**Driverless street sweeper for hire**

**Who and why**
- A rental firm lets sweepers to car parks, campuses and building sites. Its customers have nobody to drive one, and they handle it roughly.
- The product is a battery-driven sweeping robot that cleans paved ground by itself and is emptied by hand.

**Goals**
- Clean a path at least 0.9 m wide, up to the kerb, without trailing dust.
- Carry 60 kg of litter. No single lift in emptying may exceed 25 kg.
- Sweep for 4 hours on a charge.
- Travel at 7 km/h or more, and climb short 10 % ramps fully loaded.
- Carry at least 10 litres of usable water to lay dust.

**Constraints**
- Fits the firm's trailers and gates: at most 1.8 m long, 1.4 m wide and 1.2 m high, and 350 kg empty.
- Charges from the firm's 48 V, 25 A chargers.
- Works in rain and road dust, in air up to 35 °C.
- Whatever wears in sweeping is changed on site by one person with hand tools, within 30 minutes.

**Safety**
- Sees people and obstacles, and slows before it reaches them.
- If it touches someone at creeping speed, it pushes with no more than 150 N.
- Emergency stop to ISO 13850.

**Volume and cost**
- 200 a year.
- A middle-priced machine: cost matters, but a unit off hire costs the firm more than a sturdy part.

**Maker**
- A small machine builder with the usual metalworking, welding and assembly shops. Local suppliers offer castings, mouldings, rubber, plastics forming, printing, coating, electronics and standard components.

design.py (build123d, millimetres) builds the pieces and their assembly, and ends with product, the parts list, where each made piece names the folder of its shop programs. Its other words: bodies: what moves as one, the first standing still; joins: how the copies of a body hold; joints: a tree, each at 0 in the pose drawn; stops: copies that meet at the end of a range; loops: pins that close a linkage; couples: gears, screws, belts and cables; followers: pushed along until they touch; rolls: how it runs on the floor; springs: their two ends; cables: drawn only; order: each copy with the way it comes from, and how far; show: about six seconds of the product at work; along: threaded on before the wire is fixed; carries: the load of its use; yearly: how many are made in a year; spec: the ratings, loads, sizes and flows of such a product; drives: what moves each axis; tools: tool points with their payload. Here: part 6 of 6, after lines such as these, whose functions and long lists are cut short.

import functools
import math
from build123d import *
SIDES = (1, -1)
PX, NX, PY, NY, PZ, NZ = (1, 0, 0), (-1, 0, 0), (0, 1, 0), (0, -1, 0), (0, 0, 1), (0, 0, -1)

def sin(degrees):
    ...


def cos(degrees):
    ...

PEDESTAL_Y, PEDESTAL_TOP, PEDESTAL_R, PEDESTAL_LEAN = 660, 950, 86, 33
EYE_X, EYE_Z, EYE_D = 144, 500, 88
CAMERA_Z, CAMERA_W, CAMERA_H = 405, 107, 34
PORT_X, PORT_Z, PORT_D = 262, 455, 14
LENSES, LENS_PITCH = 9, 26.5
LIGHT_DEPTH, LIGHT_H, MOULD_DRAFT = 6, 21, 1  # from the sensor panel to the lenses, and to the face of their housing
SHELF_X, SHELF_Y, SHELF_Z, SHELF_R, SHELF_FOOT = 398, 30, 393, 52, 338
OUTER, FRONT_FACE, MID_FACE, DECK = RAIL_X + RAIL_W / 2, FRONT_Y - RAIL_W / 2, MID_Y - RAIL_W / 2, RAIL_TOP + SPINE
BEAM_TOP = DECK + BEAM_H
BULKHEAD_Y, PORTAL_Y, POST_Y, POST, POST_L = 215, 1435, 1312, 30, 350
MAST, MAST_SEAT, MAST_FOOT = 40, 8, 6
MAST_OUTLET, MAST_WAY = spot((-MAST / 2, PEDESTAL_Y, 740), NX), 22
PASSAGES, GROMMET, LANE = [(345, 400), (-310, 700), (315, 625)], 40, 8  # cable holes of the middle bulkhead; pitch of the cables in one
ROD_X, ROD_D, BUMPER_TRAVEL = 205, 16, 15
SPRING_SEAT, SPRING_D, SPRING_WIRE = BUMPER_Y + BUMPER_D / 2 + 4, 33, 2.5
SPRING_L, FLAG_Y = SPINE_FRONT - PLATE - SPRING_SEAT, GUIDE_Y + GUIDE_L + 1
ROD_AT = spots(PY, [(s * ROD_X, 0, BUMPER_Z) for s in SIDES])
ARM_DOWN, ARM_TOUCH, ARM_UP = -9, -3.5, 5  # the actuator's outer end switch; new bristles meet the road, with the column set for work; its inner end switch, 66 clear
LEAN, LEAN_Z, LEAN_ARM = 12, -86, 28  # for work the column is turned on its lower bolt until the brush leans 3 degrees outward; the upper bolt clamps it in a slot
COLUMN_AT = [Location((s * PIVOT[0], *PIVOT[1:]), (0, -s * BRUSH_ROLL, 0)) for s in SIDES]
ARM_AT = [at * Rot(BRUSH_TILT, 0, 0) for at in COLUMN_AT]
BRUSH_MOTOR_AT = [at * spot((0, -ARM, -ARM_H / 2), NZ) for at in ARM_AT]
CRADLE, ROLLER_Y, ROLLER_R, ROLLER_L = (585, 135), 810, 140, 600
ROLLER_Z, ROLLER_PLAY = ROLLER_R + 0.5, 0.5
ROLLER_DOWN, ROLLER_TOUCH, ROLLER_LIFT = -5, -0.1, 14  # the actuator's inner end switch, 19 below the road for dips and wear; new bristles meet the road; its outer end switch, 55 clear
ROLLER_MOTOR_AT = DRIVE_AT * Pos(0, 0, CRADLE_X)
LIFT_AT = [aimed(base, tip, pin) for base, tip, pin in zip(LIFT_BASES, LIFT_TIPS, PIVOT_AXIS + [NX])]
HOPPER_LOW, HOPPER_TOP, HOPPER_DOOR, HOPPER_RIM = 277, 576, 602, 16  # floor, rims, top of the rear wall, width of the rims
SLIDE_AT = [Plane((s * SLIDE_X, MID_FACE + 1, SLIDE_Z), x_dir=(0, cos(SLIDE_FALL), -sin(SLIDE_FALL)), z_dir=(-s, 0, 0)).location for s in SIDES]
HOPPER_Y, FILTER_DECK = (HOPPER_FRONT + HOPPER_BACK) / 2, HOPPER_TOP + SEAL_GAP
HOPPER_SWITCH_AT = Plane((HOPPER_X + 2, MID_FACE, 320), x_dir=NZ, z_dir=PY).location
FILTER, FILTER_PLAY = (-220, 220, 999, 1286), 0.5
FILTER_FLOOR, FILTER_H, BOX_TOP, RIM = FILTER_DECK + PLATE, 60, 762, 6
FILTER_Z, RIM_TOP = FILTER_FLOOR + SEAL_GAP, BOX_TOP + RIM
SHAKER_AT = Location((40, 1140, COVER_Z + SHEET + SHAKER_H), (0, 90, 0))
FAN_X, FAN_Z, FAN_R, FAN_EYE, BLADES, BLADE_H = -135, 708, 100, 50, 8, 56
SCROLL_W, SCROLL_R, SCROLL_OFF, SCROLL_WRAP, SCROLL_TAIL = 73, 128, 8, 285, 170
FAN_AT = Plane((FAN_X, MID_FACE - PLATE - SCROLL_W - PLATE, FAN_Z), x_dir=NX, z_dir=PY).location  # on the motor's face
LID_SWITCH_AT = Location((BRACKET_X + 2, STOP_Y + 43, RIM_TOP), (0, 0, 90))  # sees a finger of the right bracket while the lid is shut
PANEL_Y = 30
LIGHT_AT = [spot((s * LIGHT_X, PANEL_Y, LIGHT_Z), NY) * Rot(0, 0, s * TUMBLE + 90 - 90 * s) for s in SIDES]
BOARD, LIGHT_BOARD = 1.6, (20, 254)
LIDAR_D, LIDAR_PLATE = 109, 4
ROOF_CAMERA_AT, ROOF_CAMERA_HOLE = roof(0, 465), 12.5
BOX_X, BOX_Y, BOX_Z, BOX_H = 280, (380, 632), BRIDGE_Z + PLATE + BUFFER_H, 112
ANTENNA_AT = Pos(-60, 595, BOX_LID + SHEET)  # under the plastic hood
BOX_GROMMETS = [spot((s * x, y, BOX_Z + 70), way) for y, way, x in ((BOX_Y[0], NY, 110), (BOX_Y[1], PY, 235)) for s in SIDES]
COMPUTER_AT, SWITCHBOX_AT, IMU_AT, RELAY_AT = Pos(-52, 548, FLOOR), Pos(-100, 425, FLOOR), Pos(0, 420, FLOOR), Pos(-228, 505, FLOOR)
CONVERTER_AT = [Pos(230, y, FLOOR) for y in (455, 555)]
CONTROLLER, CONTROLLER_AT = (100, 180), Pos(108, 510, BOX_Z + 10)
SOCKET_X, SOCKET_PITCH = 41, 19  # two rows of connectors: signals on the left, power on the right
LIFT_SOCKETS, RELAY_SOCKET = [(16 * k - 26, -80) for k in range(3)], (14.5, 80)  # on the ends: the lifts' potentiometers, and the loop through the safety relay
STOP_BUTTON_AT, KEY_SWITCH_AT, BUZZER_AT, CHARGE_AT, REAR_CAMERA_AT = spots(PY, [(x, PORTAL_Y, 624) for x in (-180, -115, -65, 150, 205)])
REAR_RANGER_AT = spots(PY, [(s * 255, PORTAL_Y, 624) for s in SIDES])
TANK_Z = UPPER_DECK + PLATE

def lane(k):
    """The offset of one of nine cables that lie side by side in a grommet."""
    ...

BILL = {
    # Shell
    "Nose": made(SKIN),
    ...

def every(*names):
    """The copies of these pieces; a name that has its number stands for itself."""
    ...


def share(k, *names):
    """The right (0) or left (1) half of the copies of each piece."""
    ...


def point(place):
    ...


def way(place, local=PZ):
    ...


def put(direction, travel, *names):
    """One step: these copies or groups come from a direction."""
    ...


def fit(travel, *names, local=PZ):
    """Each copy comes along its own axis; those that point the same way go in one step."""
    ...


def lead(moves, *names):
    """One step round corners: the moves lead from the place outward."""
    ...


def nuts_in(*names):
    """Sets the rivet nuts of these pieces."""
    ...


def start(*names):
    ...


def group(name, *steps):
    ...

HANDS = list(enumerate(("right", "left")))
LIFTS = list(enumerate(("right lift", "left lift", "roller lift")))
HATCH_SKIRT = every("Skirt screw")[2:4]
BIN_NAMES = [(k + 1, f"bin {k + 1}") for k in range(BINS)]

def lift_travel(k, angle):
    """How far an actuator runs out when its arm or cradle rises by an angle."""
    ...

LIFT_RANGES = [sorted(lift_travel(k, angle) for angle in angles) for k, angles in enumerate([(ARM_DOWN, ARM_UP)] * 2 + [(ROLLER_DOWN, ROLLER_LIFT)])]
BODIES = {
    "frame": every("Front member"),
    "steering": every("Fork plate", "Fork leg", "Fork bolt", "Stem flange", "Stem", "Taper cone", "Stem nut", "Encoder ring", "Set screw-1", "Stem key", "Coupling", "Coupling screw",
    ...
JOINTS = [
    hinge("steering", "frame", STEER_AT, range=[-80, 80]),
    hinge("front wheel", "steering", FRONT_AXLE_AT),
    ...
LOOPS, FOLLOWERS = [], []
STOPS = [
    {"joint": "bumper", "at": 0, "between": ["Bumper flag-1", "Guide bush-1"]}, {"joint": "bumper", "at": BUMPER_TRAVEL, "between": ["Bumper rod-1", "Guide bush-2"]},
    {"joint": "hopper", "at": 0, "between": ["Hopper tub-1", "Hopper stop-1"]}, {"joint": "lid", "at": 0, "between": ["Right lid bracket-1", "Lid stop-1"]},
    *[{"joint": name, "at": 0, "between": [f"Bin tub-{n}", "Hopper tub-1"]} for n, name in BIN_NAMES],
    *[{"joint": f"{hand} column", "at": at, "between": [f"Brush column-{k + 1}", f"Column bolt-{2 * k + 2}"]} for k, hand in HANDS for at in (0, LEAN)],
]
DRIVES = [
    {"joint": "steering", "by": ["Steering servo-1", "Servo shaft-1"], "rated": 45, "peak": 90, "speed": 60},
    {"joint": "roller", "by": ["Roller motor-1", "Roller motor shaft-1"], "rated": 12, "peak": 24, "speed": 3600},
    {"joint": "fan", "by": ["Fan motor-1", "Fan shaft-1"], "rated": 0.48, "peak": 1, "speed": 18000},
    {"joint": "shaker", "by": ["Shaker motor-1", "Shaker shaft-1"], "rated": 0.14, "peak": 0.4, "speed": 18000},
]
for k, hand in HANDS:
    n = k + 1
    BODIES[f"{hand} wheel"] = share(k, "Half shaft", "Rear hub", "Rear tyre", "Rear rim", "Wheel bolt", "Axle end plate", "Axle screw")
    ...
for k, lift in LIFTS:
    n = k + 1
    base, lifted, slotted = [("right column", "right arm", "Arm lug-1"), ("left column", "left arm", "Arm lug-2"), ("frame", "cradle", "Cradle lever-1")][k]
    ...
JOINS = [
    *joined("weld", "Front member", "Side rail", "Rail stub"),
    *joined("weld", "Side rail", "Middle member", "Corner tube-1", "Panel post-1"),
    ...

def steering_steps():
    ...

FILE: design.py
def roller_steps():
    steps = [step for k, hand in HANDS for step in group(f"{hand} hanger", start(*share(k, "Hanger foot")), put(NZ, 20, *share(k, "Hanger")), fit(30, *share(k, "Hanger bush")))]
    steps += group("cradle", start("Cradle shaft"), put(NX, 150, "Cradle lever"), put(PX, 30, "Drive arm"), put(NX, 30, "Idler arm"),
                  put(NX, 100, "Roller motor", "Roller motor shaft"), fit(70, "Roller motor screw"), fit(50, "Small pulley"), fit(20, "End plate-4"), fit(30, "End screw-4"),
                  put(PZ, 60, "Lift case-3", "Lift rod-3"), fit(60, "Lift pin-6"), fit(30, "Lift nut-6"), put(NY, 200, "@right hanger", "@left hanger"), fit(60, "Cradle pin"))
    steps += put(NZ, 400, "@cradle") + fit(200, "Hanger bolt") + fit(100, "Hanger nut") + fit(200, "Lift pin-5") + lead([(20, 0, 0), (0, 0, 600)], "Lift nut-5")
    steps += put(NZ, 120, "Rear skirt", "Side skirt-1", "Chamber flap") + put(NZ, 120, "Cross strip", "Side strip-1") + fit(40, *[screw for screw in every("Skirt screw") if screw not in HATCH_SKIRT])
    steps += put(NX, 800, "Roller core", "Roller bristles")
    steps += group("hatch", start("Hatch"), nuts_in("Hatch"), put(NX, 20, "Side skirt-2"), put(NX, 20, "Side strip-2"), fit(30, *HATCH_SKIRT))
    steps += put(NX, 200, "@hatch") + fit(30, "Hatch screw") + put(NX, 60, "Idler plate") + fit(150, "Idler screw")
    for k, hub in enumerate(("Drive hub", "Idler hub")):
        side, keys = (SIDES[k], 0, 0), [] if k else fit(50, "Pulley spacer") + fit(40, "Core key", "Pulley key", local=PX)
        steps += group(hub.lower(), start(hub), put(side, 80, f"Bearing housing-{k + 1}"), put(side, 80, f"Bearing inner-{k + 3}", f"Bearing outer-{k + 3}"), keys)
        steps += put(side, 200, f"@{hub.lower()}") + fit(120, f"Bearing cover-{k + 1}") + fit(140, *share(k, "Housing screw"))
    steps += lead([(25, 0, 0), (0, 0, -300)], "Large pulley") + [{"put": every("Belt"), "in_place": "wound"}]  # slipped on while the motor is slid back
    return steps + fit(100, "Roller end plate", "Guard post") + fit(100, "Roller screw") + put(PX, 150, "Belt guard") + fit(100, "Guard screw")


def lift_steps(k):
    n = k + 1
    return fit(60, f"Lift case-{n}", f"Lift rod-{n}", local=NX) + fit(80, f"Lift pin-{2 * n - 1}", f"Lift pin-{2 * n}") + fit(40, f"Lift nut-{2 * n - 1}", f"Lift nut-{2 * n}")


def brush_steps(k, hand):
    n, up = k + 1, way(ARM_AT[k])
    arm = group(f"{hand} arm", start(f"Arm tube-{n}"), fit(90, f"Arm boss-{n}"), fit(30, f"Motor plate-{n}", f"Arm lug-{n}"), fit(30, *share(k, "Arm bush")),
                put(up, 120, f"Brush motor-{n}", f"Brush shaft-{n}"), fit(100, *share(k, "Brush motor screw")),
                fit(60, f"Flange hub-{n}", local=NZ), fit(30, f"End plate-{n}"), fit(30, f"End screw-{n}"))
    column = group(f"{hand} column", start(f"Brush column-{n}"), fit(60, f"Lug-{n}"))
    return (arm + column + lead([(0, -20, 0), (SIDES[k] * 300, 0, 0)], f"@{hand} column") + fit(500, *share(k, "Column bolt")) + fit(30, *share(k, "Column nut")) + put(way(COLUMN_AT[k], NZ), 400, f"@{hand} arm")
            + fit(200, f"Arm pin-{n}") + fit(40, f"Arm nut-{n}") + lift_steps(k))


ORDER = [
    # The welded chassis
    *group("chamber", start("Middle bulkhead"), put(NY, 60, "Drive wall", "Idler wall"), put(NY, 400, "Baffle"), put(NY, 400, "Upper deck"), fit(30, "Hopper stop")),
    *start("Front member"), *put(PZ, 80, "Side rail", "Rail stub"), *put(PZ, 80, "Middle member"), *put(PZ, 80, "Short rail"), *put(PZ, 80, "Corner tube"), *put(PZ, 80, "Rear member"), *put(PZ, 80, "Inner rail"),
    *put(NZ, 40, "Axle plate"), *put(PZ, 300, "@chamber"), *put(NY, 700, "Spine"), *fit(80, "Short sleeve", "Long sleeve"),
    *put(PZ, 80, "Front beam", "Lift post", "Panel post"), *put(NY, 40, "Nose plate"),
    *fit(120, "Rod guide", local=NZ), *put(NZ, 120, "Nozzle bracket"), *put(PZ, 700, "Mast seat", "Battery tray"), *put(PZ, 700, "Front bulkhead"),
    *put(PY, 500, "Runner"), *put(PZ, 400, "Filter deck"), *put(PY, 60, "Portal"), *put(PZ, 400, "Filter box", "Filter stop"), *put(PZ, 200, "Filter rim"), *put(PY, 500, "Strut lug"),
    # After coating
    *nuts_in("Front member", "Side rail", "Rail stub", "Short rail", "Front beam", "Panel post", "Front bulkhead", "Middle bulkhead", "Drive wall", "Idler wall", "Baffle", "Upper deck"),
    *fit(30, "Tray stud", local=NZ), *fit(40, "Spine plug", "Beam plug", "Rail plug", "Bulkhead grommet"), *fit(30, "Guide bush"),
    *lead([(0, 30, 0), (0, 0, -20), (0, 470, 0)], "Inlet seal"), *put(PY, 30, "Door seal"), *put(PZ, 250, "Deck seal"), *put(PY, 30, "Hopper switch"), *fit(30, "Switch screw-5", "Switch screw-6"),
    # Rear axle, roller and steering
    *group("axle", start("Transaxle", "Half shaft"), fit(60, "Rear hub"), fit(20, "Axle end plate"), fit(40, "Axle screw"), *[fit(100, *share(k, "Rear rim", "Rear tyre")) for k, _ in HANDS], fit(70, "Wheel bolt")),
    *put(NZ, 350, "@axle"), *fit(200, "Axle bolt"),
    *roller_steps(), *fit(30, "Side door", local=NY), *put(NX, 30, "Roller door"), *fit(30, "Door screw"),
    *group("front wall", start("Front wall"), nuts_in("Front wall"), put(NY, 20, "Front flap"), put(NY, 20, "Flap strip"), fit(30, "Flap screw")), *put(NZ, 300, "@front wall"), *fit(40, "Wall screw"),
    *steering_steps(),
    # Side brushes and bumper
    *[step for k, hand in HANDS for step in brush_steps(k, hand)],
    *fit(30, "Nozzle"), *fit(30, "Thin nut-3", "Thin nut-4"), *put(PZ, 60, "Bumper switch"), *fit(60, *every("Switch screw")[:4]),
    *group("bumper", start("Bumper bar"), fit(30, "Bumper rod"), fit(40, "Bumper cap"), fit(160, "Bumper spring")), *put(NY, 150, "@bumper"), *put(PZ, 80, "Bumper flag"), *fit(30, "Flag screw"),
    # Fan, filter and water
    *group("impeller", start("Impeller disc"), put(PY, 30, "Impeller blade"), put(PY, 30, "Impeller ring"), put(PY, 80, "Flange hub-3"), fit(30, "Impeller screw")),
    *group("fan", start("Fan plate"), put(PY, 30, "Scroll", "Scroll spacer"), put(NY, 80, "Fan motor", "Fan shaft"), fit(100, "Fan motor screw"), put(PY, 100, "@impeller"), fit(50, "End plate-3"), fit(60, "End screw-3")),
    *lead([(0, -100, 0), (0, 0, 500)], "@fan"), *fit(120, "Scroll screw"),
    *put(PZ, 250, "Filter frame", "Filter pleats"), *put(PZ, 150, "Cover seal"),
    *group("filter cover", start("Filter cover"), put(NZ, 30, "Press rib"), put(PZ, 30, "Shaker motor", "Shaker shaft"), fit(30, "Shaker screw"), fit(30, "Shaker weight"), fit(30, "Set screw-2")),
    *put(PZ, 250, "@filter cover"), *fit(150, "Cover knob", "Lid stop"),
    *fit(400, "Motor driver-4", "Pump"), *fit(40, "Motor driver-1", "Motor driver-2", "Motor driver-3"), *fit(40, "Driver screw"),
    *group("tank", start("Tank"), fit(30, "Tank outlet")), *lead([(0, 0, 50), (0, -80, 0), (0, 0, 500)], "@tank"), *group("strap", start("Tank strap"), put(NZ, 250, "Tank pad")), *put(PZ, 400, "@strap"), *fit(400, "Strap screw"),
    # Mast, battery and controls
    *put(PZ, 700, "Battery"),
    *group("bridge", start("Battery bridge"), fit(30, "Bridge stud", local=NZ), put(NZ, 30, "Battery pad"), fit(30, "Box buffer", "Power driver", "Main fuse", "Fuse block", "Contactor"),
           fit(80, "Power nut", "Buffer screw")),
    *put(PZ, 500, "@bridge"), *fit(30, "Bridge nut"),
    *group("control box", start("Control box"), put(PX, 20, "Box end-1"), put(NX, 20, "Box end-2"), fit(20, "Standoff", local=NZ), fit(20, "Box grommet"), put(PZ, 120, "Controller board", "Computer", "Network switch", "Inertial unit", "Safety relay", "Converter 24 V", "Converter 12 V"),
           fit(120, "Board screw"), fit(20, "Unit screw")),
    *put(PZ, 400, "@control box"), *fit(300, "Box post"),
    *group("box lid", start("Box lid"), put(NZ, 30, "Box seal"), fit(30, "Antenna"), fit(30, "Thin nut-7")), *put(PZ, 300, "@box lid"), *fit(300, "Box screw"),
    *group("mast", start("Mast"), put(NZ, 20, "Mast foot"), put(PZ, 20, "Mast head"), nuts_in("Mast"), fit(30, "Mast grommet", "Head grommet")), *put(PZ, 700, "@mast"),
    *lead([(0, 0, 500), (0, -150, 0), (0, 0, 200)], "Mast bolt"), *lead([(0, 30, 0), (0, 0, 300), (0, 100, 0), (0, 0, 200)], "Mast tie"),
    *group("hopper", start("Hopper tub"), put(PZ, 350, "Bin guide"), fit(20, "Hopper side", local=PX), fit(20, "Slide bar", local=NZ), put(PY, 20, "Hopper brace"),
           fit(20, "Brace plug"), put(PY, 20, "Hopper handle"), put(PZ, 200, "Handle plate"), fit(100, "Handle screw"),
           put(PZ, 20, "Rim seal"), *[fit(30, *share(k, "Slide outer rail", "Slide middle rail", "Slide inner rail"), local=NZ) for k, _ in HANDS], fit(30, "Slide screw"),
           *[group(name, start(f"Bin tub-{n}"), put(PX, 20, f"Bin side-{2 * n - 1}"), put(PZ, 40, f"Bin grip-{n}"), put(NX, 20, f"Bin side-{2 * n}")) + put(PZ, 350, f"@{name}") for n, name in BIN_NAMES]),
    *put(way(SLIDE_AT[0], PX), 520, "@hopper"), *fit(200, "Runner screw"),
    *fit(70, "Stop body", "Stop head"), *fit(70, "Key switch", "Charge socket", "Buzzer", "Rear ranger", "Port camera-3"), *fit(40, "Latch base", "Latch tongue"),
    *fit(70, "Isolator", local=NZ), *fit(50, "Switch nut", "Socket nut", "Latch nut", "Thin nut-6"), *fit(30, "Socket cap"),
    # Sensor panel and shell
    *[step for k, hand in HANDS for step in group(f"{hand} light", start(f"Light housing-{k + 1}"), fit(30, *share(k, "Lens"), local=NZ), fit(20, f"Light board-{k + 1}", local=NZ), fit(20, *share(k, "Light board screw")))],
    *group("sensors", start("Sensor panel"), nuts_in("Sensor panel"), fit(50, "Ranger", "Port camera-1", "Port camera-2"), fit(40, "Eye"), fit(40, "Camera case", "Camera glass"), put(NY, 30, "@right light", "@left light"),
           fit(50, "Light screw"), fit(50, "Eye screw", "Camera screw", "Thin nut-1", "Thin nut-2")),
    *put(PZ, 500, "@sensors"), *fit(40, "Sensor panel screw"), *put(PZ, 400, "Panel stay"), *fit(40, "Stay screw"),
    *[step for k, hand in HANDS for step in group(f"{hand} lidar", start(f"{hand.title()} shelf"), fit(20, f"Corner lidar-{k + 1}"), fit(70, *share(k, "Corner lidar screw")))],
    *group("nose", start("Nose"), put((1, -1, 0), 60, "@right lidar"), put((-1, -1, 0), 60, "@left lidar"), fit(30, "Shelf screw"), put(PY, 20, "Nose seal")),
    *lead([(0, -25, 0), (0, 0, 800)], "@nose"), *fit(30, "Nose screw"),
    *[step for k, hand in HANDS for step in group(f"{hand} panel", start(f"{hand.title()} panel"), put(PZ, 20, f"{hand.title()} belt seal")) + put((SIDES[k], 0, 0), 200, f"@{hand} panel")],
    *fit(30, "Panel screw"),
    *group("hood", start("Hood"), fit(30, "Roof camera"), fit(30, "Thin nut-5"), put(PY, 20, "Hood seal"), fit(20, "Neck seal", local=NZ)), *put(PZ, 400, "@hood"), *fit(30, "Hood screw"), *fit(40, "Filler cap"),
    *group("roof lidar", start("Lidar base", "Lidar window", "Lidar cap"), put(NZ, 20, "Lidar plate"), fit(20, "Lidar screw")), *put(PZ, 40, "@roof lidar"), *fit(120, "Lidar plate screw"),
    *fit(30, "Strut spacer-1", "Strut spacer-2"),
    *[step for k, hand in HANDS for step in group(f"{hand} stay", start(f"{hand.title()} lid bracket"), nuts_in(f"{hand.title()} lid bracket"), fit(20, f"Strut spacer-{k + 3}"),
                                                  put((SIDES[k], 0, 0), 30, *share(k, "Strut tube", "Strut rod")), fit(40, f"Strut pin-{k + 3}"), fit(20, f"Strut nut-{k + 1}")) + put((SIDES[k], 0, 0), 250, f"@{hand} stay")],
    *fit(200, "Strut pin-1", "Strut pin-2"), *put(PX, 200, "Lid switch"), *fit(150, "Switch screw-7", "Switch screw-8"),
    *group("lid", start("Lid"), fit(40, "Lock barrel", "Lock plug"), fit(30, "Lock nut"), fit(20, "Lock cam", local=NZ)), *lead([(0, 0, 1.5), (-20, 0, 0), (0, 0, 300)], "@lid"), *fit(30, "Bracket screw"),
    *[step for k, _ in HANDS for step in fit(30, *share(k, "Hinge fixed leaf", "Hinge moving leaf"))], *fit(30, "Lid hinge screw", "Hood hinge screw"),
    # Brushes
    *[step for k, _ in HANDS for step in fit(150, *share(k, "Brush disc", "Bristles"), local=NZ)], *fit(150, "Brush screw"),
]


def cable(d, *route, finish="black rubber"):
    """A cable through points of the frame, or through (body, place) where it rides on something that moves."""
    stops = [stop if isinstance(stop[0], str) else ("frame", stop) for stop in route]
    line = [at.position if isinstance(at, Location) else Vector(at) for _, at in stops]
    legs = [b - a for a, b in zip(line, line[1:])]
    headings = [(a + b).normalized() for a, b in zip(legs[:1] + legs, legs + legs[-1:])]
    return {"d": d, "finish": finish, "through": [[body, [round(v, 1) for v in at], [round(v, 3) for v in heading]] for (body, _), at, heading in zip(stops, line, headings)]}


def on(body, frame, *points):
    return [(body, frame * Pos(*local)) for local in points]


GROMMET_Z = BOX_GROMMETS[0].position.Z


def front_entry(side, k):
    dx, dz = lane(k)
    return [(side * 110 + dx, y, GROMMET_Z + dz) for y in (BOX_Y[0] - 25, BOX_Y[0] + 15)]


def front_loom(side, k):
    """From the nose, through the upper window of the front bulkhead, into the control box."""
    dx, dz = lane(k)
    return [(side * 110 + dx, BULKHEAD_Y - 40, 600 + dz), (side * 110 + dx, BULKHEAD_Y + 30, 645 + dz), *front_entry(side, k)]


def rear_entry(side, k):
    dx, dz = lane(k)
    return [(side * 235 + dx, y, GROMMET_Z + dz) for y in (BOX_Y[1] + 18, BOX_Y[1] - 15)]


def rear_loom(k):
    """From beside the filter box, through the middle bulkhead, forward."""
    (dx, dz), (x, z) = lane(k), PASSAGES[1]
    return [(x + dx, y, z + dz) for y in (MID_FACE + 25, MID_FACE - 40, 780)]


def tail_loom(k):
    """From the right of the tail, through the middle bulkhead and past the tank, into the control box."""
    (dx, dz), (x, z) = lane(k), PASSAGES[2]
    return [*[(x + dx, y, z + dz) for y in (1230, MID_FACE + 25, MID_FACE - 40, 740)], (280 + dx, 682, GROMMET_Z - 10 + dz), *rear_entry(1, k)]


def to_relay(x, y):
    """From the right rear of the control box, across it and into the safety relay."""
    return [(205, y + 540, 698), (140, y + 525, 698), (-150, y + 515, 698), *into(RELAY_AT, x, y, 24)]


def board_plug(x, y, height):
    """Down into a connector of the controller board."""
    at = (CONTROLLER_AT * Pos(x, y, BOARD)).position
    return [(at.X, at.Y, at.Z + 42), (at.X, at.Y, at.Z + height)]


def socket(side, row):
    return board_plug(side * SOCKET_X, row * SOCKET_PITCH, 12 if side > 0 else 7)


def into(at, x, y, top):
    """Down into the top of a unit in the control box."""
    return [tuple((at * Pos(x, y, z)).position) for z in (top + 20, top)]


RED, BLUE, HOSE = "#b3261e rubber", "#1f4fa0 rubber", "#c9c9c2 rubber"
LOOP = [(-185 + 30 * cos(angle), 100 + angle / 30, 266 + 30 * sin(angle)) for angle in range(540, 179, -60)]
CABLES = [
    # 48 V: battery, fuse, isolator, two contactors, drivers
    cable(9, (-190, 349, 538), (-222, 362, 543), (-230, 420, 555), (-228, 480, 557), finish=RED),
    cable(9, (-228, 590, 557), (-222, 622, 568), (-180, 630, 588), (190, 630, 590), (300, 665, 595), (335, 770, 675), (330, 870, 690), (330, MID_FACE - 66, 690), finish=RED),
    cable(9, (306, MID_FACE - 66, 690), (306, 870, 690), (310, 770, 672), (290, 650, 582), (190, 620, 588), (-190, 620, 590), (-275, 615, 560), (-315, 585, 495), (-281, 549, 469), finish=RED),
    cable(9, (-281, 521, 469), (-315, 526, 460), (-315, 544, 418), (-281, 549, 409), finish=RED),
    cable(9, (-281, 521, 409), (-322, 502, 430), (-305, 475, 540), (-245, 470, 591), (-150, 470, 594.5), (150, 470, 594.5), (215, 465, 592), (245, 440, 560), (236, 478, 535), finish=RED),
    cable(9, (-140, 349, 538), (-105, 349, 556), (-85, 351, 580), (-45, 375, 585), (100, 382, 584), (205, 384, 584), (236, 410, 545), (232, 450, 512), (232, 478, 510)),
    cable(9, (236, 592, 522), (240, 636, 475), (236, 592, 428), finish=RED),
    cable(9, (236, 592, 508), (240, 622, 475), (236, 592, 442)),
    cable(6, (-281, 549, 473), (-300, 562, 495), (-275, 574, 517), (-241, 575, 519), finish=RED),
    cable(6, (-281, 521, 413), (-306, 500, 450), (-280, 497, 512), (-241, 500, 519), finish=RED),
    cable(6, (-190, 349, 526), (-220, 364, 526), (-230, 420, 529), (-228, 480, 529)),
    cable(8, (-190, 349, 512), (-226, 364, 513), (-238, 420, 520), (-236, 480, 521)),
    cable(10, (-230, 480, 510), (-250, 435, 512), (-275, 380, 565), (-280, BULKHEAD_Y + 30, 585), (-245, 192, 590), (-180, 192, 578), (-160, 197, 516)),
    cable(10, (-122, 197, 516), (-70, 197, 560), (-18, 197, 516)),
    cable(10, (18, 197, 516), (70, 197, 560), (122, 197, 516)),
    cable(10, (-232, 590, 511), (-270, 630, 525), (-290, 645, 590), (-255, 690, 600), (-245, 719, 560)),
    cable(6, (-228, 590, 529), (-240, 640, 560), (-235, 672, 640), *rear_entry(-1, 1), (-140, 570, 685), (180, 560, 685), *into(CONVERTER_AT[1], 0, 20, 34)),
    cable(8, *into(CONVERTER_AT[1], 15, -20, 34)[::-1], (245, 505, 680), *into(CONVERTER_AT[0], 15, 20, 34)),
    cable(8, (150, 1405, 624), (150, 1375, 626), (60, 1335, 660), (-230, 1325, 675), (-295, 1220, 690), *rear_loom(0), (-300, 680, 610), (-258, 635, 545), (-236, 590, 523)),
    # Motors
    cable(14, (232, 592, 410), (245, 630, 405), (335, 660, 402), (345, 800, 400), *[(PASSAGES[0][0], y, PASSAGES[0][1]) for y in (MID_FACE - 30, MID_FACE + 30)],
          (345, 1200, 365), (335, 1370, 270), (290, 1405, 175), (170, 1420, 152), (125, 1370, 150)),
    cable(12, (232, 478, 522), (265, 458, 500), (268, 472, 410), (235, 505, 300), (120, 515, 230), (50, 550, 225), *on("cradle", ROLLER_MOTOR_AT, (0, 0, -235), (0, 0, -197))),
    cable(9, (0, 197, 516), (5, 185, 570), (50, BULKHEAD_Y + 10, 625), (62, 300, 633), (40, 326, 633), (12, 326, 633)),
    cable(8, (-235, 811, 560), (-238, 840, 585), (-215, 760, 680), (-150, 735, 706), (FAN_X, 766, FAN_Z)),
    cable(5, *on("frame", SHAKER_AT, (0, 0, -90), (0, 0, -130)), (-205, 1020, 798), (-285, 1025, 770), *rear_loom(8), *rear_entry(-1, 7), (-120, 565, 690), *socket(1, 1)),
    cable(5, (-50, 815, 570), (-60, 840, 590), (-150, 740, 620), (-215, 690, 660), *rear_entry(-1, 5), (-120, 555, 680), *socket(1, -3)),
    cable(5, *on("roller lift", LIFT_AT[2], (-44, 0, 4), (-44, 0, -30)), (-335, 520, 390), (-330, 450, 540), (-230, 340, 630), *front_entry(-1, 0), (0, 440, 680), *socket(1, 0)),
    # Stop circuit: button, key, coils and mirror contacts, brake, hopper and lid switches, charging pilot, rear rangers, buzzer
    cable(5, *on("frame", STOP_BUTTON_AT, (0, 0, -46), (-5, 0, -75)), (-265, 1310, 650), (-305, 1200, 700), *rear_loom(6), *rear_entry(-1, 6), *into(RELAY_AT, -15, 35, 24)),
    cable(5, *on("frame", KEY_SWITCH_AT, (0, 0, -42), (-5, 0, -75)), (-250, 1330, 640), (-290, 1210, 680), *rear_loom(2), *rear_entry(-1, 3), (-200, 570, 692), (-140, 560, 692), (170, 565, 692), *into(CONVERTER_AT[1], 20, 8, 34)),
    cable(4, *on("frame", KEY_SWITCH_AT, (0, -6, -42), (-5, -8, -70)), (-250, 1335, 650), (-298, 1210, 690), *rear_loom(4), *rear_entry(-1, 4), *into(RELAY_AT, -28, 35, 24)),
    cable(5, (-240, 563, 469), (-250, 612, 490), (-255, 660, 600), *rear_entry(-1, 0), *into(RELAY_AT, 15, 35, 24)),
    cable(5, (-240, 563, 409), (-256, 622, 450), (-266, 668, 600), *rear_entry(-1, 2), *into(RELAY_AT, 28, 35, 24)),
    cable(5, (145, 1370, 150), (185, 1408, 155), (280, 1398, 178), (325, 1365, 270), (334, 1200, 365), *[(PASSAGES[0][0] - 11, y, PASSAGES[0][1]) for y in (MID_FACE + 30, MID_FACE - 30)],
          (328, 720, 550), (268, 676, 648), *rear_entry(1, 1), *to_relay(28, 20)),

    cable(4, *on("frame", HOPPER_SWITCH_AT, (0, -34, 8), (-10, -55, 20)), (345, MID_FACE + 45, 375), *[(PASSAGES[0][0], y, PASSAGES[0][1] + 11) for y in (MID_FACE + 15, MID_FACE - 30)],
          (335, 720, 560), (270, 672, 660), *rear_entry(1, 7), *to_relay(0, 35)),
    cable(4, *on("frame", LID_SWITCH_AT, (0, -34, 8), (10, -55, -5)), (320, 1270, 690), *tail_loom(8), *to_relay(15, 20)),
    cable(4, *on("frame", CHARGE_AT, (0, 8, -30), (5, 5, -60)), (270, 1320, 635), *tail_loom(6), *to_relay(0, 20)),
    cable(4, *on("frame", REAR_RANGER_AT[0], (0, 0, -40), (0, 0, -65)), (300, 1310, 622), *tail_loom(2), *to_relay(-15, 20)),
    cable(4, *on("frame", REAR_RANGER_AT[1], (0, 0, -40), (10, 0, -70)), (-150, 1335, 615), (240, 1325, 618), *tail_loom(0), *to_relay(-28, 20)),
    cable(4, *on("frame", BUZZER_AT, (0, 0, -40), (10, 0, -70)), (30, 1345, 626), (260, 1330, 626), *tail_loom(5), *to_relay(-28, 8)),
    # CAN is one line, terminated in the drivers at its ends: motor drivers 2, 3 and 1, controller board, computer, power drivers 2 and 1, motor driver 4
    *[cable(5, (x - 56, 202, 516), (x - 45, 204, 540), (x + 45, 204, 540), (x + 56, 202, 516), finish=BLUE) for x in (-70, 70)],
    cable(5, (140, 197, 516), (135, 190, 550), *front_loom(1, 0)[1:], *socket(-1, 2), finish=BLUE),
    cable(5, *into(COMPUTER_AT, 75, 10, 55)[::-1], (48, 562, 692), *socket(-1, 3), finish=BLUE),
    cable(5, (232, 592, 535), (235, 640, 570), (235, 668, 645), *rear_entry(1, 4), (200, 572, 690), (140, 570, 690), *into(COMPUTER_AT, 75, 25, 55), finish=BLUE),
    cable(4, (244, 478, 510), (248, 450, 470), (244, 478, 435), finish=BLUE),
    cable(4, (246, 592, 435), (250, 640, 480), (190, 636, 552), (100, 635, 560), (-140, 635, 560), (-200, 660, 592), (-222, 700, 590), (-225, 719, 565), finish=BLUE),
    # Inside the control box
    cable(6, *into(CONVERTER_AT[0], -20, 20, 34)[::-1], (150, 490, 692), (-160, 495, 692), *into(RELAY_AT, 15, -8, 24), finish=RED),
    cable(6, *into(CONVERTER_AT[0], -20, 0, 34)[::-1], (185, 510, 690), *socket(1, 3), finish=RED),
    cable(6, *into(RELAY_AT, 15, 8, 24)[::-1], (-160, 520, 692), (90, 570, 692), *board_plug(*RELAY_SOCKET, 12), finish=RED),
    cable(4, *into(RELAY_AT, -15, 0, 24)[::-1], (-190, 520, 690), *into(COMPUTER_AT, -75, -20, 55)),
    cable(3, *on("frame", ANTENNA_AT, (0, 0, -12), (0, 0, -25)), *into(COMPUTER_AT, -8, 47, 55)[1:]),
    *[cable(3, *socket(1, row)[::-1], *board_plug(*at, 7)) for row, at in zip((-1, -2, 0), LIFT_SOCKETS)],  # each lift's cable branches at its plug, to its potentiometer's input
    cable(6, *into(CONVERTER_AT[1], -20, 0, 34)[::-1], (130, 580, 692), *into(COMPUTER_AT, 75, 40, 55), finish=RED),
    cable(4, *into(CONVERTER_AT[1], -20, -20, 34)[::-1], (100, 465, 690), *into(SWITCHBOX_AT, 35, 15, 28), finish=RED),
    cable(5, *into(SWITCHBOX_AT, 20, 15, 28)[::-1], (-78, 465, 685), *into(COMPUTER_AT, -25, -55, 55), finish=BLUE),
    cable(4, *into(IMU_AT, 0, 0, 20)[::-1], (0, 455, 685), *into(COMPUTER_AT, 50, -55, 55)),
    cable(5, *into(RELAY_AT, 15, -35, 24)[::-1], (-140, 470, 685), (30, 490, 685), *socket(-1, 0)),
    # Sensors
    cable(6, (0, PEDESTAL_Y, PEDESTAL_TOP + LIDAR_PLATE), *on("frame", MAST_OUTLET, (45, 0, -MAST / 2), (0, 0, 2)), (-130, 668, 725), (-215, 678, 690), *rear_entry(-1, 8),
          (-150, 500, 685), *into(SWITCHBOX_AT, -30, 15, 28)),
    cable(4, *on("frame", ROOF_CAMERA_AT, (0, 0, -16), (0, 0, -40)), (-40, 390, 750), (-95, 335, 715), *front_entry(-1, 8), *into(COMPUTER_AT, -50, -55, 55)),
    cable(5, (0, PANEL_Y, CAMERA_Z), (0, 70, CAMERA_Z + 5), (60, 130, 540), *front_loom(1, 3), *into(COMPUTER_AT, 75, -55, 55)),
    cable(4, *on("frame", REAR_CAMERA_AT, (0, 0, -14), (0, 0, -55)), (280, 1320, 630), *tail_loom(3), (200, 575, 690), (140, 578, 690), *into(COMPUTER_AT, 50, 55, 55)),
    cable(4, (17.5, 328, 376), (50, 345, 385), (125, 348, 450), (135, 335, 620), *front_entry(1, 8), *socket(-1, -1)),
    # Water: tank, pump, two nozzles; hoses 6 x 8, clipped on their barbs and drawn solid
    cable(8, (10, 735, TANK_Z + 36), (-12, 735, TANK_Z + 36), finish=HOSE),
    cable(8, (-88, 741, TANK_Z + 36), (-125, 735, 585), (-165, 682, 600), (-170, 652, 540), (-220, 642, 360), (-220, 595, 330), (-220, 430, 330), (-225, 220, 300), *LOOP, (-ROD_X, 84, 248), finish=HOSE),
    cable(8, (-88, 729, TANK_Z + 36), (-115, 720, 588), (-150, 680, 602), (-160, 652, 540), (-229, 645, 370), (-229, 595, 338), (-229, 490, 338), (-217, 420, 290), (-130, 395, 245), (130, 395, 245),
          (200, 300, 250), (ROD_X, 120, 248), (ROD_X, 84, 248), finish=HOSE),
]
for k, hand in HANDS:
    s = SIDES[k]
    CABLES += [
        cable(8, (s * 140, 197, 424), (s * 150, 192, 385), (s * 225, 175, 350), (s * 275, 200, 372), *on(f"{hand} arm", BRUSH_MOTOR_AT[k], (-5, -72, -120), (0, -50, -125))),
        cable(5, *on(f"{hand} lift", LIFT_AT[k], (-44, 0, 4), (-44, 0, -20)), (s * 270, 395, 545), (s * 200, 335, 635), *front_entry(s, 2), *socket(1, -1 - k)),
        cable(4, (s * EYE_X, PANEL_Y + 26, EYE_Z), (s * EYE_X, PANEL_Y + 55, EYE_Z + 5), *front_loom(s, 4), *socket(-1, -2 - k)),
        cable(4, (s * PORT_X, PANEL_Y + 14, PORT_Z), (s * PORT_X, PANEL_Y + 35, PORT_Z + 5), (s * 180, 100, 530), *front_loom(s, 5), *into(COMPUTER_AT, 12.5 * s, -55, 55)),
        cable(4, *on("frame", LIGHT_AT[k], (0, LENS_PITCH / 2, LIGHT_DEPTH - BOARD), (0, LENS_PITCH / 2, -15)), (s * 255, 70, 500), (s * 170, 110, 560), *front_loom(s, 7), *socket(1, 2)),
        cable(5, (s * (SHELF_X - 44), SHELF_Y, SHELF_Z + 16), (s * 346, SHELF_Y + 2, SHELF_Z + 16), (s * 339, 44, SHELF_Z + 17), (s * 325, 58, 425), (s * 270, 66, 480), (s * 175, 115, 535), *front_loom(s, 6), *into(SWITCHBOX_AT, 10 * s - 10, -15, 28), finish=BLUE),
        cable(3, *into(SWITCHBOX_AT, 10 * s - 10, -15, 28)[::-1], (-145, 455, 690), *into(RELAY_AT, 28, -35 + 12 * k, 24)),  # the lidar's cable branches at its plug: its zone outputs
        cable(4, (s * 160, FLAG_Y - 36, BEAM_TOP + 8), (s * 160, 38, BEAM_TOP + 28), (s * 140, 70, 440), *front_loom(s, 1), (-140, 450, 685), *into(RELAY_AT, -15 * k, -35, 24)),
    ]


def working(turns, **more):
    """The brushes, the roller and the fan after so many turns of a side brush."""
    return {"right brush": -360 * turns, "left brush": 360 * turns, "roller": 720 * turns, "fan": 1440 * turns, **more}


RAISED = {"right lift rod": LIFT_RANGES[0][0], "left lift rod": LIFT_RANGES[1][0], "roller lift rod": LIFT_RANGES[2][1]}
SWEEPING = {f"{lift} rod": lift_travel(k, ARM_TOUCH if k < 2 else ROLLER_TOUCH) for k, lift in LIFTS}  # at work the rods run on to their end switches, and the bristles bend under the brushes' weight; unbent, they only touch the road
FILTER_Y = (FILTER[2] + FILTER[3]) / 2
AIR = [  # from above the roller through the hopper to the filter, whose pleats are drawn solid, and on through the fan to the vents
    {"of": "air", "bar": 0.005, "in": [0, ROLLER_Y + ROLLER_R / 2, ROLLER_Z + 1.5 * ROLLER_R], "out": [0, FILTER_Y, HOPPER_TOP], "bore": 80},
    {"of": "air", "bar": 0.005, "in": [0, FILTER_Y, (FILTER_Z + FILTER_H + BOX_TOP) / 2], "out": point(FAN_AT * Pos(SCROLL_R, -FAN_R, SCROLL_W / 2)), "bore": 30},
]

product = {
    "name": "Driverless street sweeper",
    "yearly": 200,
    "pieces": {name: entry if "bought" in entry else {"folder": name.lower().replace(" ", "_"), **entry} for name, (entry, _) in BILL.items()},
    "bodies": BODIES,
    "joins": JOINS,
    "joints": JOINTS,
    "loops": LOOPS,
    "followers": FOLLOWERS,
    "couples": [{"follows": "roller motor", "drive": "roller", "between": ["Small pulley-1", "Large pulley-1"], "belt": "Belt-1"}],
    "stops": STOPS,
    "springs": [{"copy": f"Bumper spring-{k + 1}", "from": ["bumper", point(at * Pos(0, 0, SPRING_SEAT))], "to": ["frame", point(at * Pos(0, 0, SPRING_SEAT + SPRING_L))]} for k, at in enumerate(ROD_AT)],
    "drives": DRIVES,
    "rolls": {"along": list(NY), "wheels": [["front wheel", "Front tyre-1"], ["right wheel", "Rear tyre-1"], ["left wheel", "Rear tyre-2"]]},
    "tools": [{"on": "Hopper tub-1", "at": [0, HOPPER_Y, HOPPER_LOW], "payload_kg": 60}],
    "carries": [{"on": every("Bin tub"), "newtons": 600}],
    # Rails, all:
    #   48 V live, 80 A: battery, main fuse, isolator, fuse block: converters (15 A). The key switch enables the converters.
    #   Charging, 30 A: socket, fuse block (30 A), the battery's charge port, which is dead until the charger's plug closes the pilot loop.
    #   48 V drives, 80 A peak: two contactors in series. Power driver 1 (60 A): transaxle, with its encoder; power driver 2 (60 A): roller motor;
    #     through the fuse block (30 A) motor drivers 1 and 2: side brushes, and 3: steering servo; (15 A) motor driver 4: fan.
    #     Each motor's cable carries its phases and its sensor leads.
    #   24 V, 15 A: converter: safety relay, rear rangers, buzzer and controller board (10 A fuse). The board's processor, light strips and inputs
    #     (steering encoder, front rangers, the lifts' potentiometers) stay on in a stop; its three bridges for the lifts and its switches for shaker and pump do not.
    #     The relay's four contacts feed the two contactor coils, whose mirror contacts it reads back, the brake's coil, and those loads of the board.
    #     The stop button, the hopper switch, the lid switch and the charging pilot open all four, until the key resets the relay by hand.
    #     The corner lidars' outer zones slow the robot to 0.2 m/s; their inner zones stop it short of the bumper, which is the last guard. Both open the relay.
    #     While only these are tripped, the relay closes again for 3 s of backing off at that speed, with the buzzer on; the rear rangers stop any reversing.
    #   12 V, 15 A: converter: computer, network switch, and through their data cables the three lidars, the cameras and the inertial unit.
    # Each cable holds both leads of its part, but for the single red and black leads between battery, fuses, isolator, contactors and power drivers.
    # Cables are tied to the frame every 200 and beside each plug; ties and plugs are left out
    "cables": CABLES,
    "order": ORDER,
    "show": [
        {"light": True, "move": {**RAISED, "right column": LEAN, "left column": LEAN}, "seconds": 0.8},
        {"move": working(0.5, **SWEEPING), "seconds": 0.8},
        {"move": working(3, roll=600), "seconds": 1.8, "steady": True},
        {"move": working(4, roll=700, steering=45), "seconds": 0.8, "steady": True},
        {"move": working(5.5, roll=800, steering=-45), "seconds": 1.1, "steady": True},
        {"move": working(6, roll=850, steering=0, shaker=1800, **RAISED), "seconds": 1},
    ],
    "spec": {"grams": 300000, "size": [None, 1200, 1035], "volts": 48, "watts": 2000, "run_hours": 4, "flows": AIR},
}
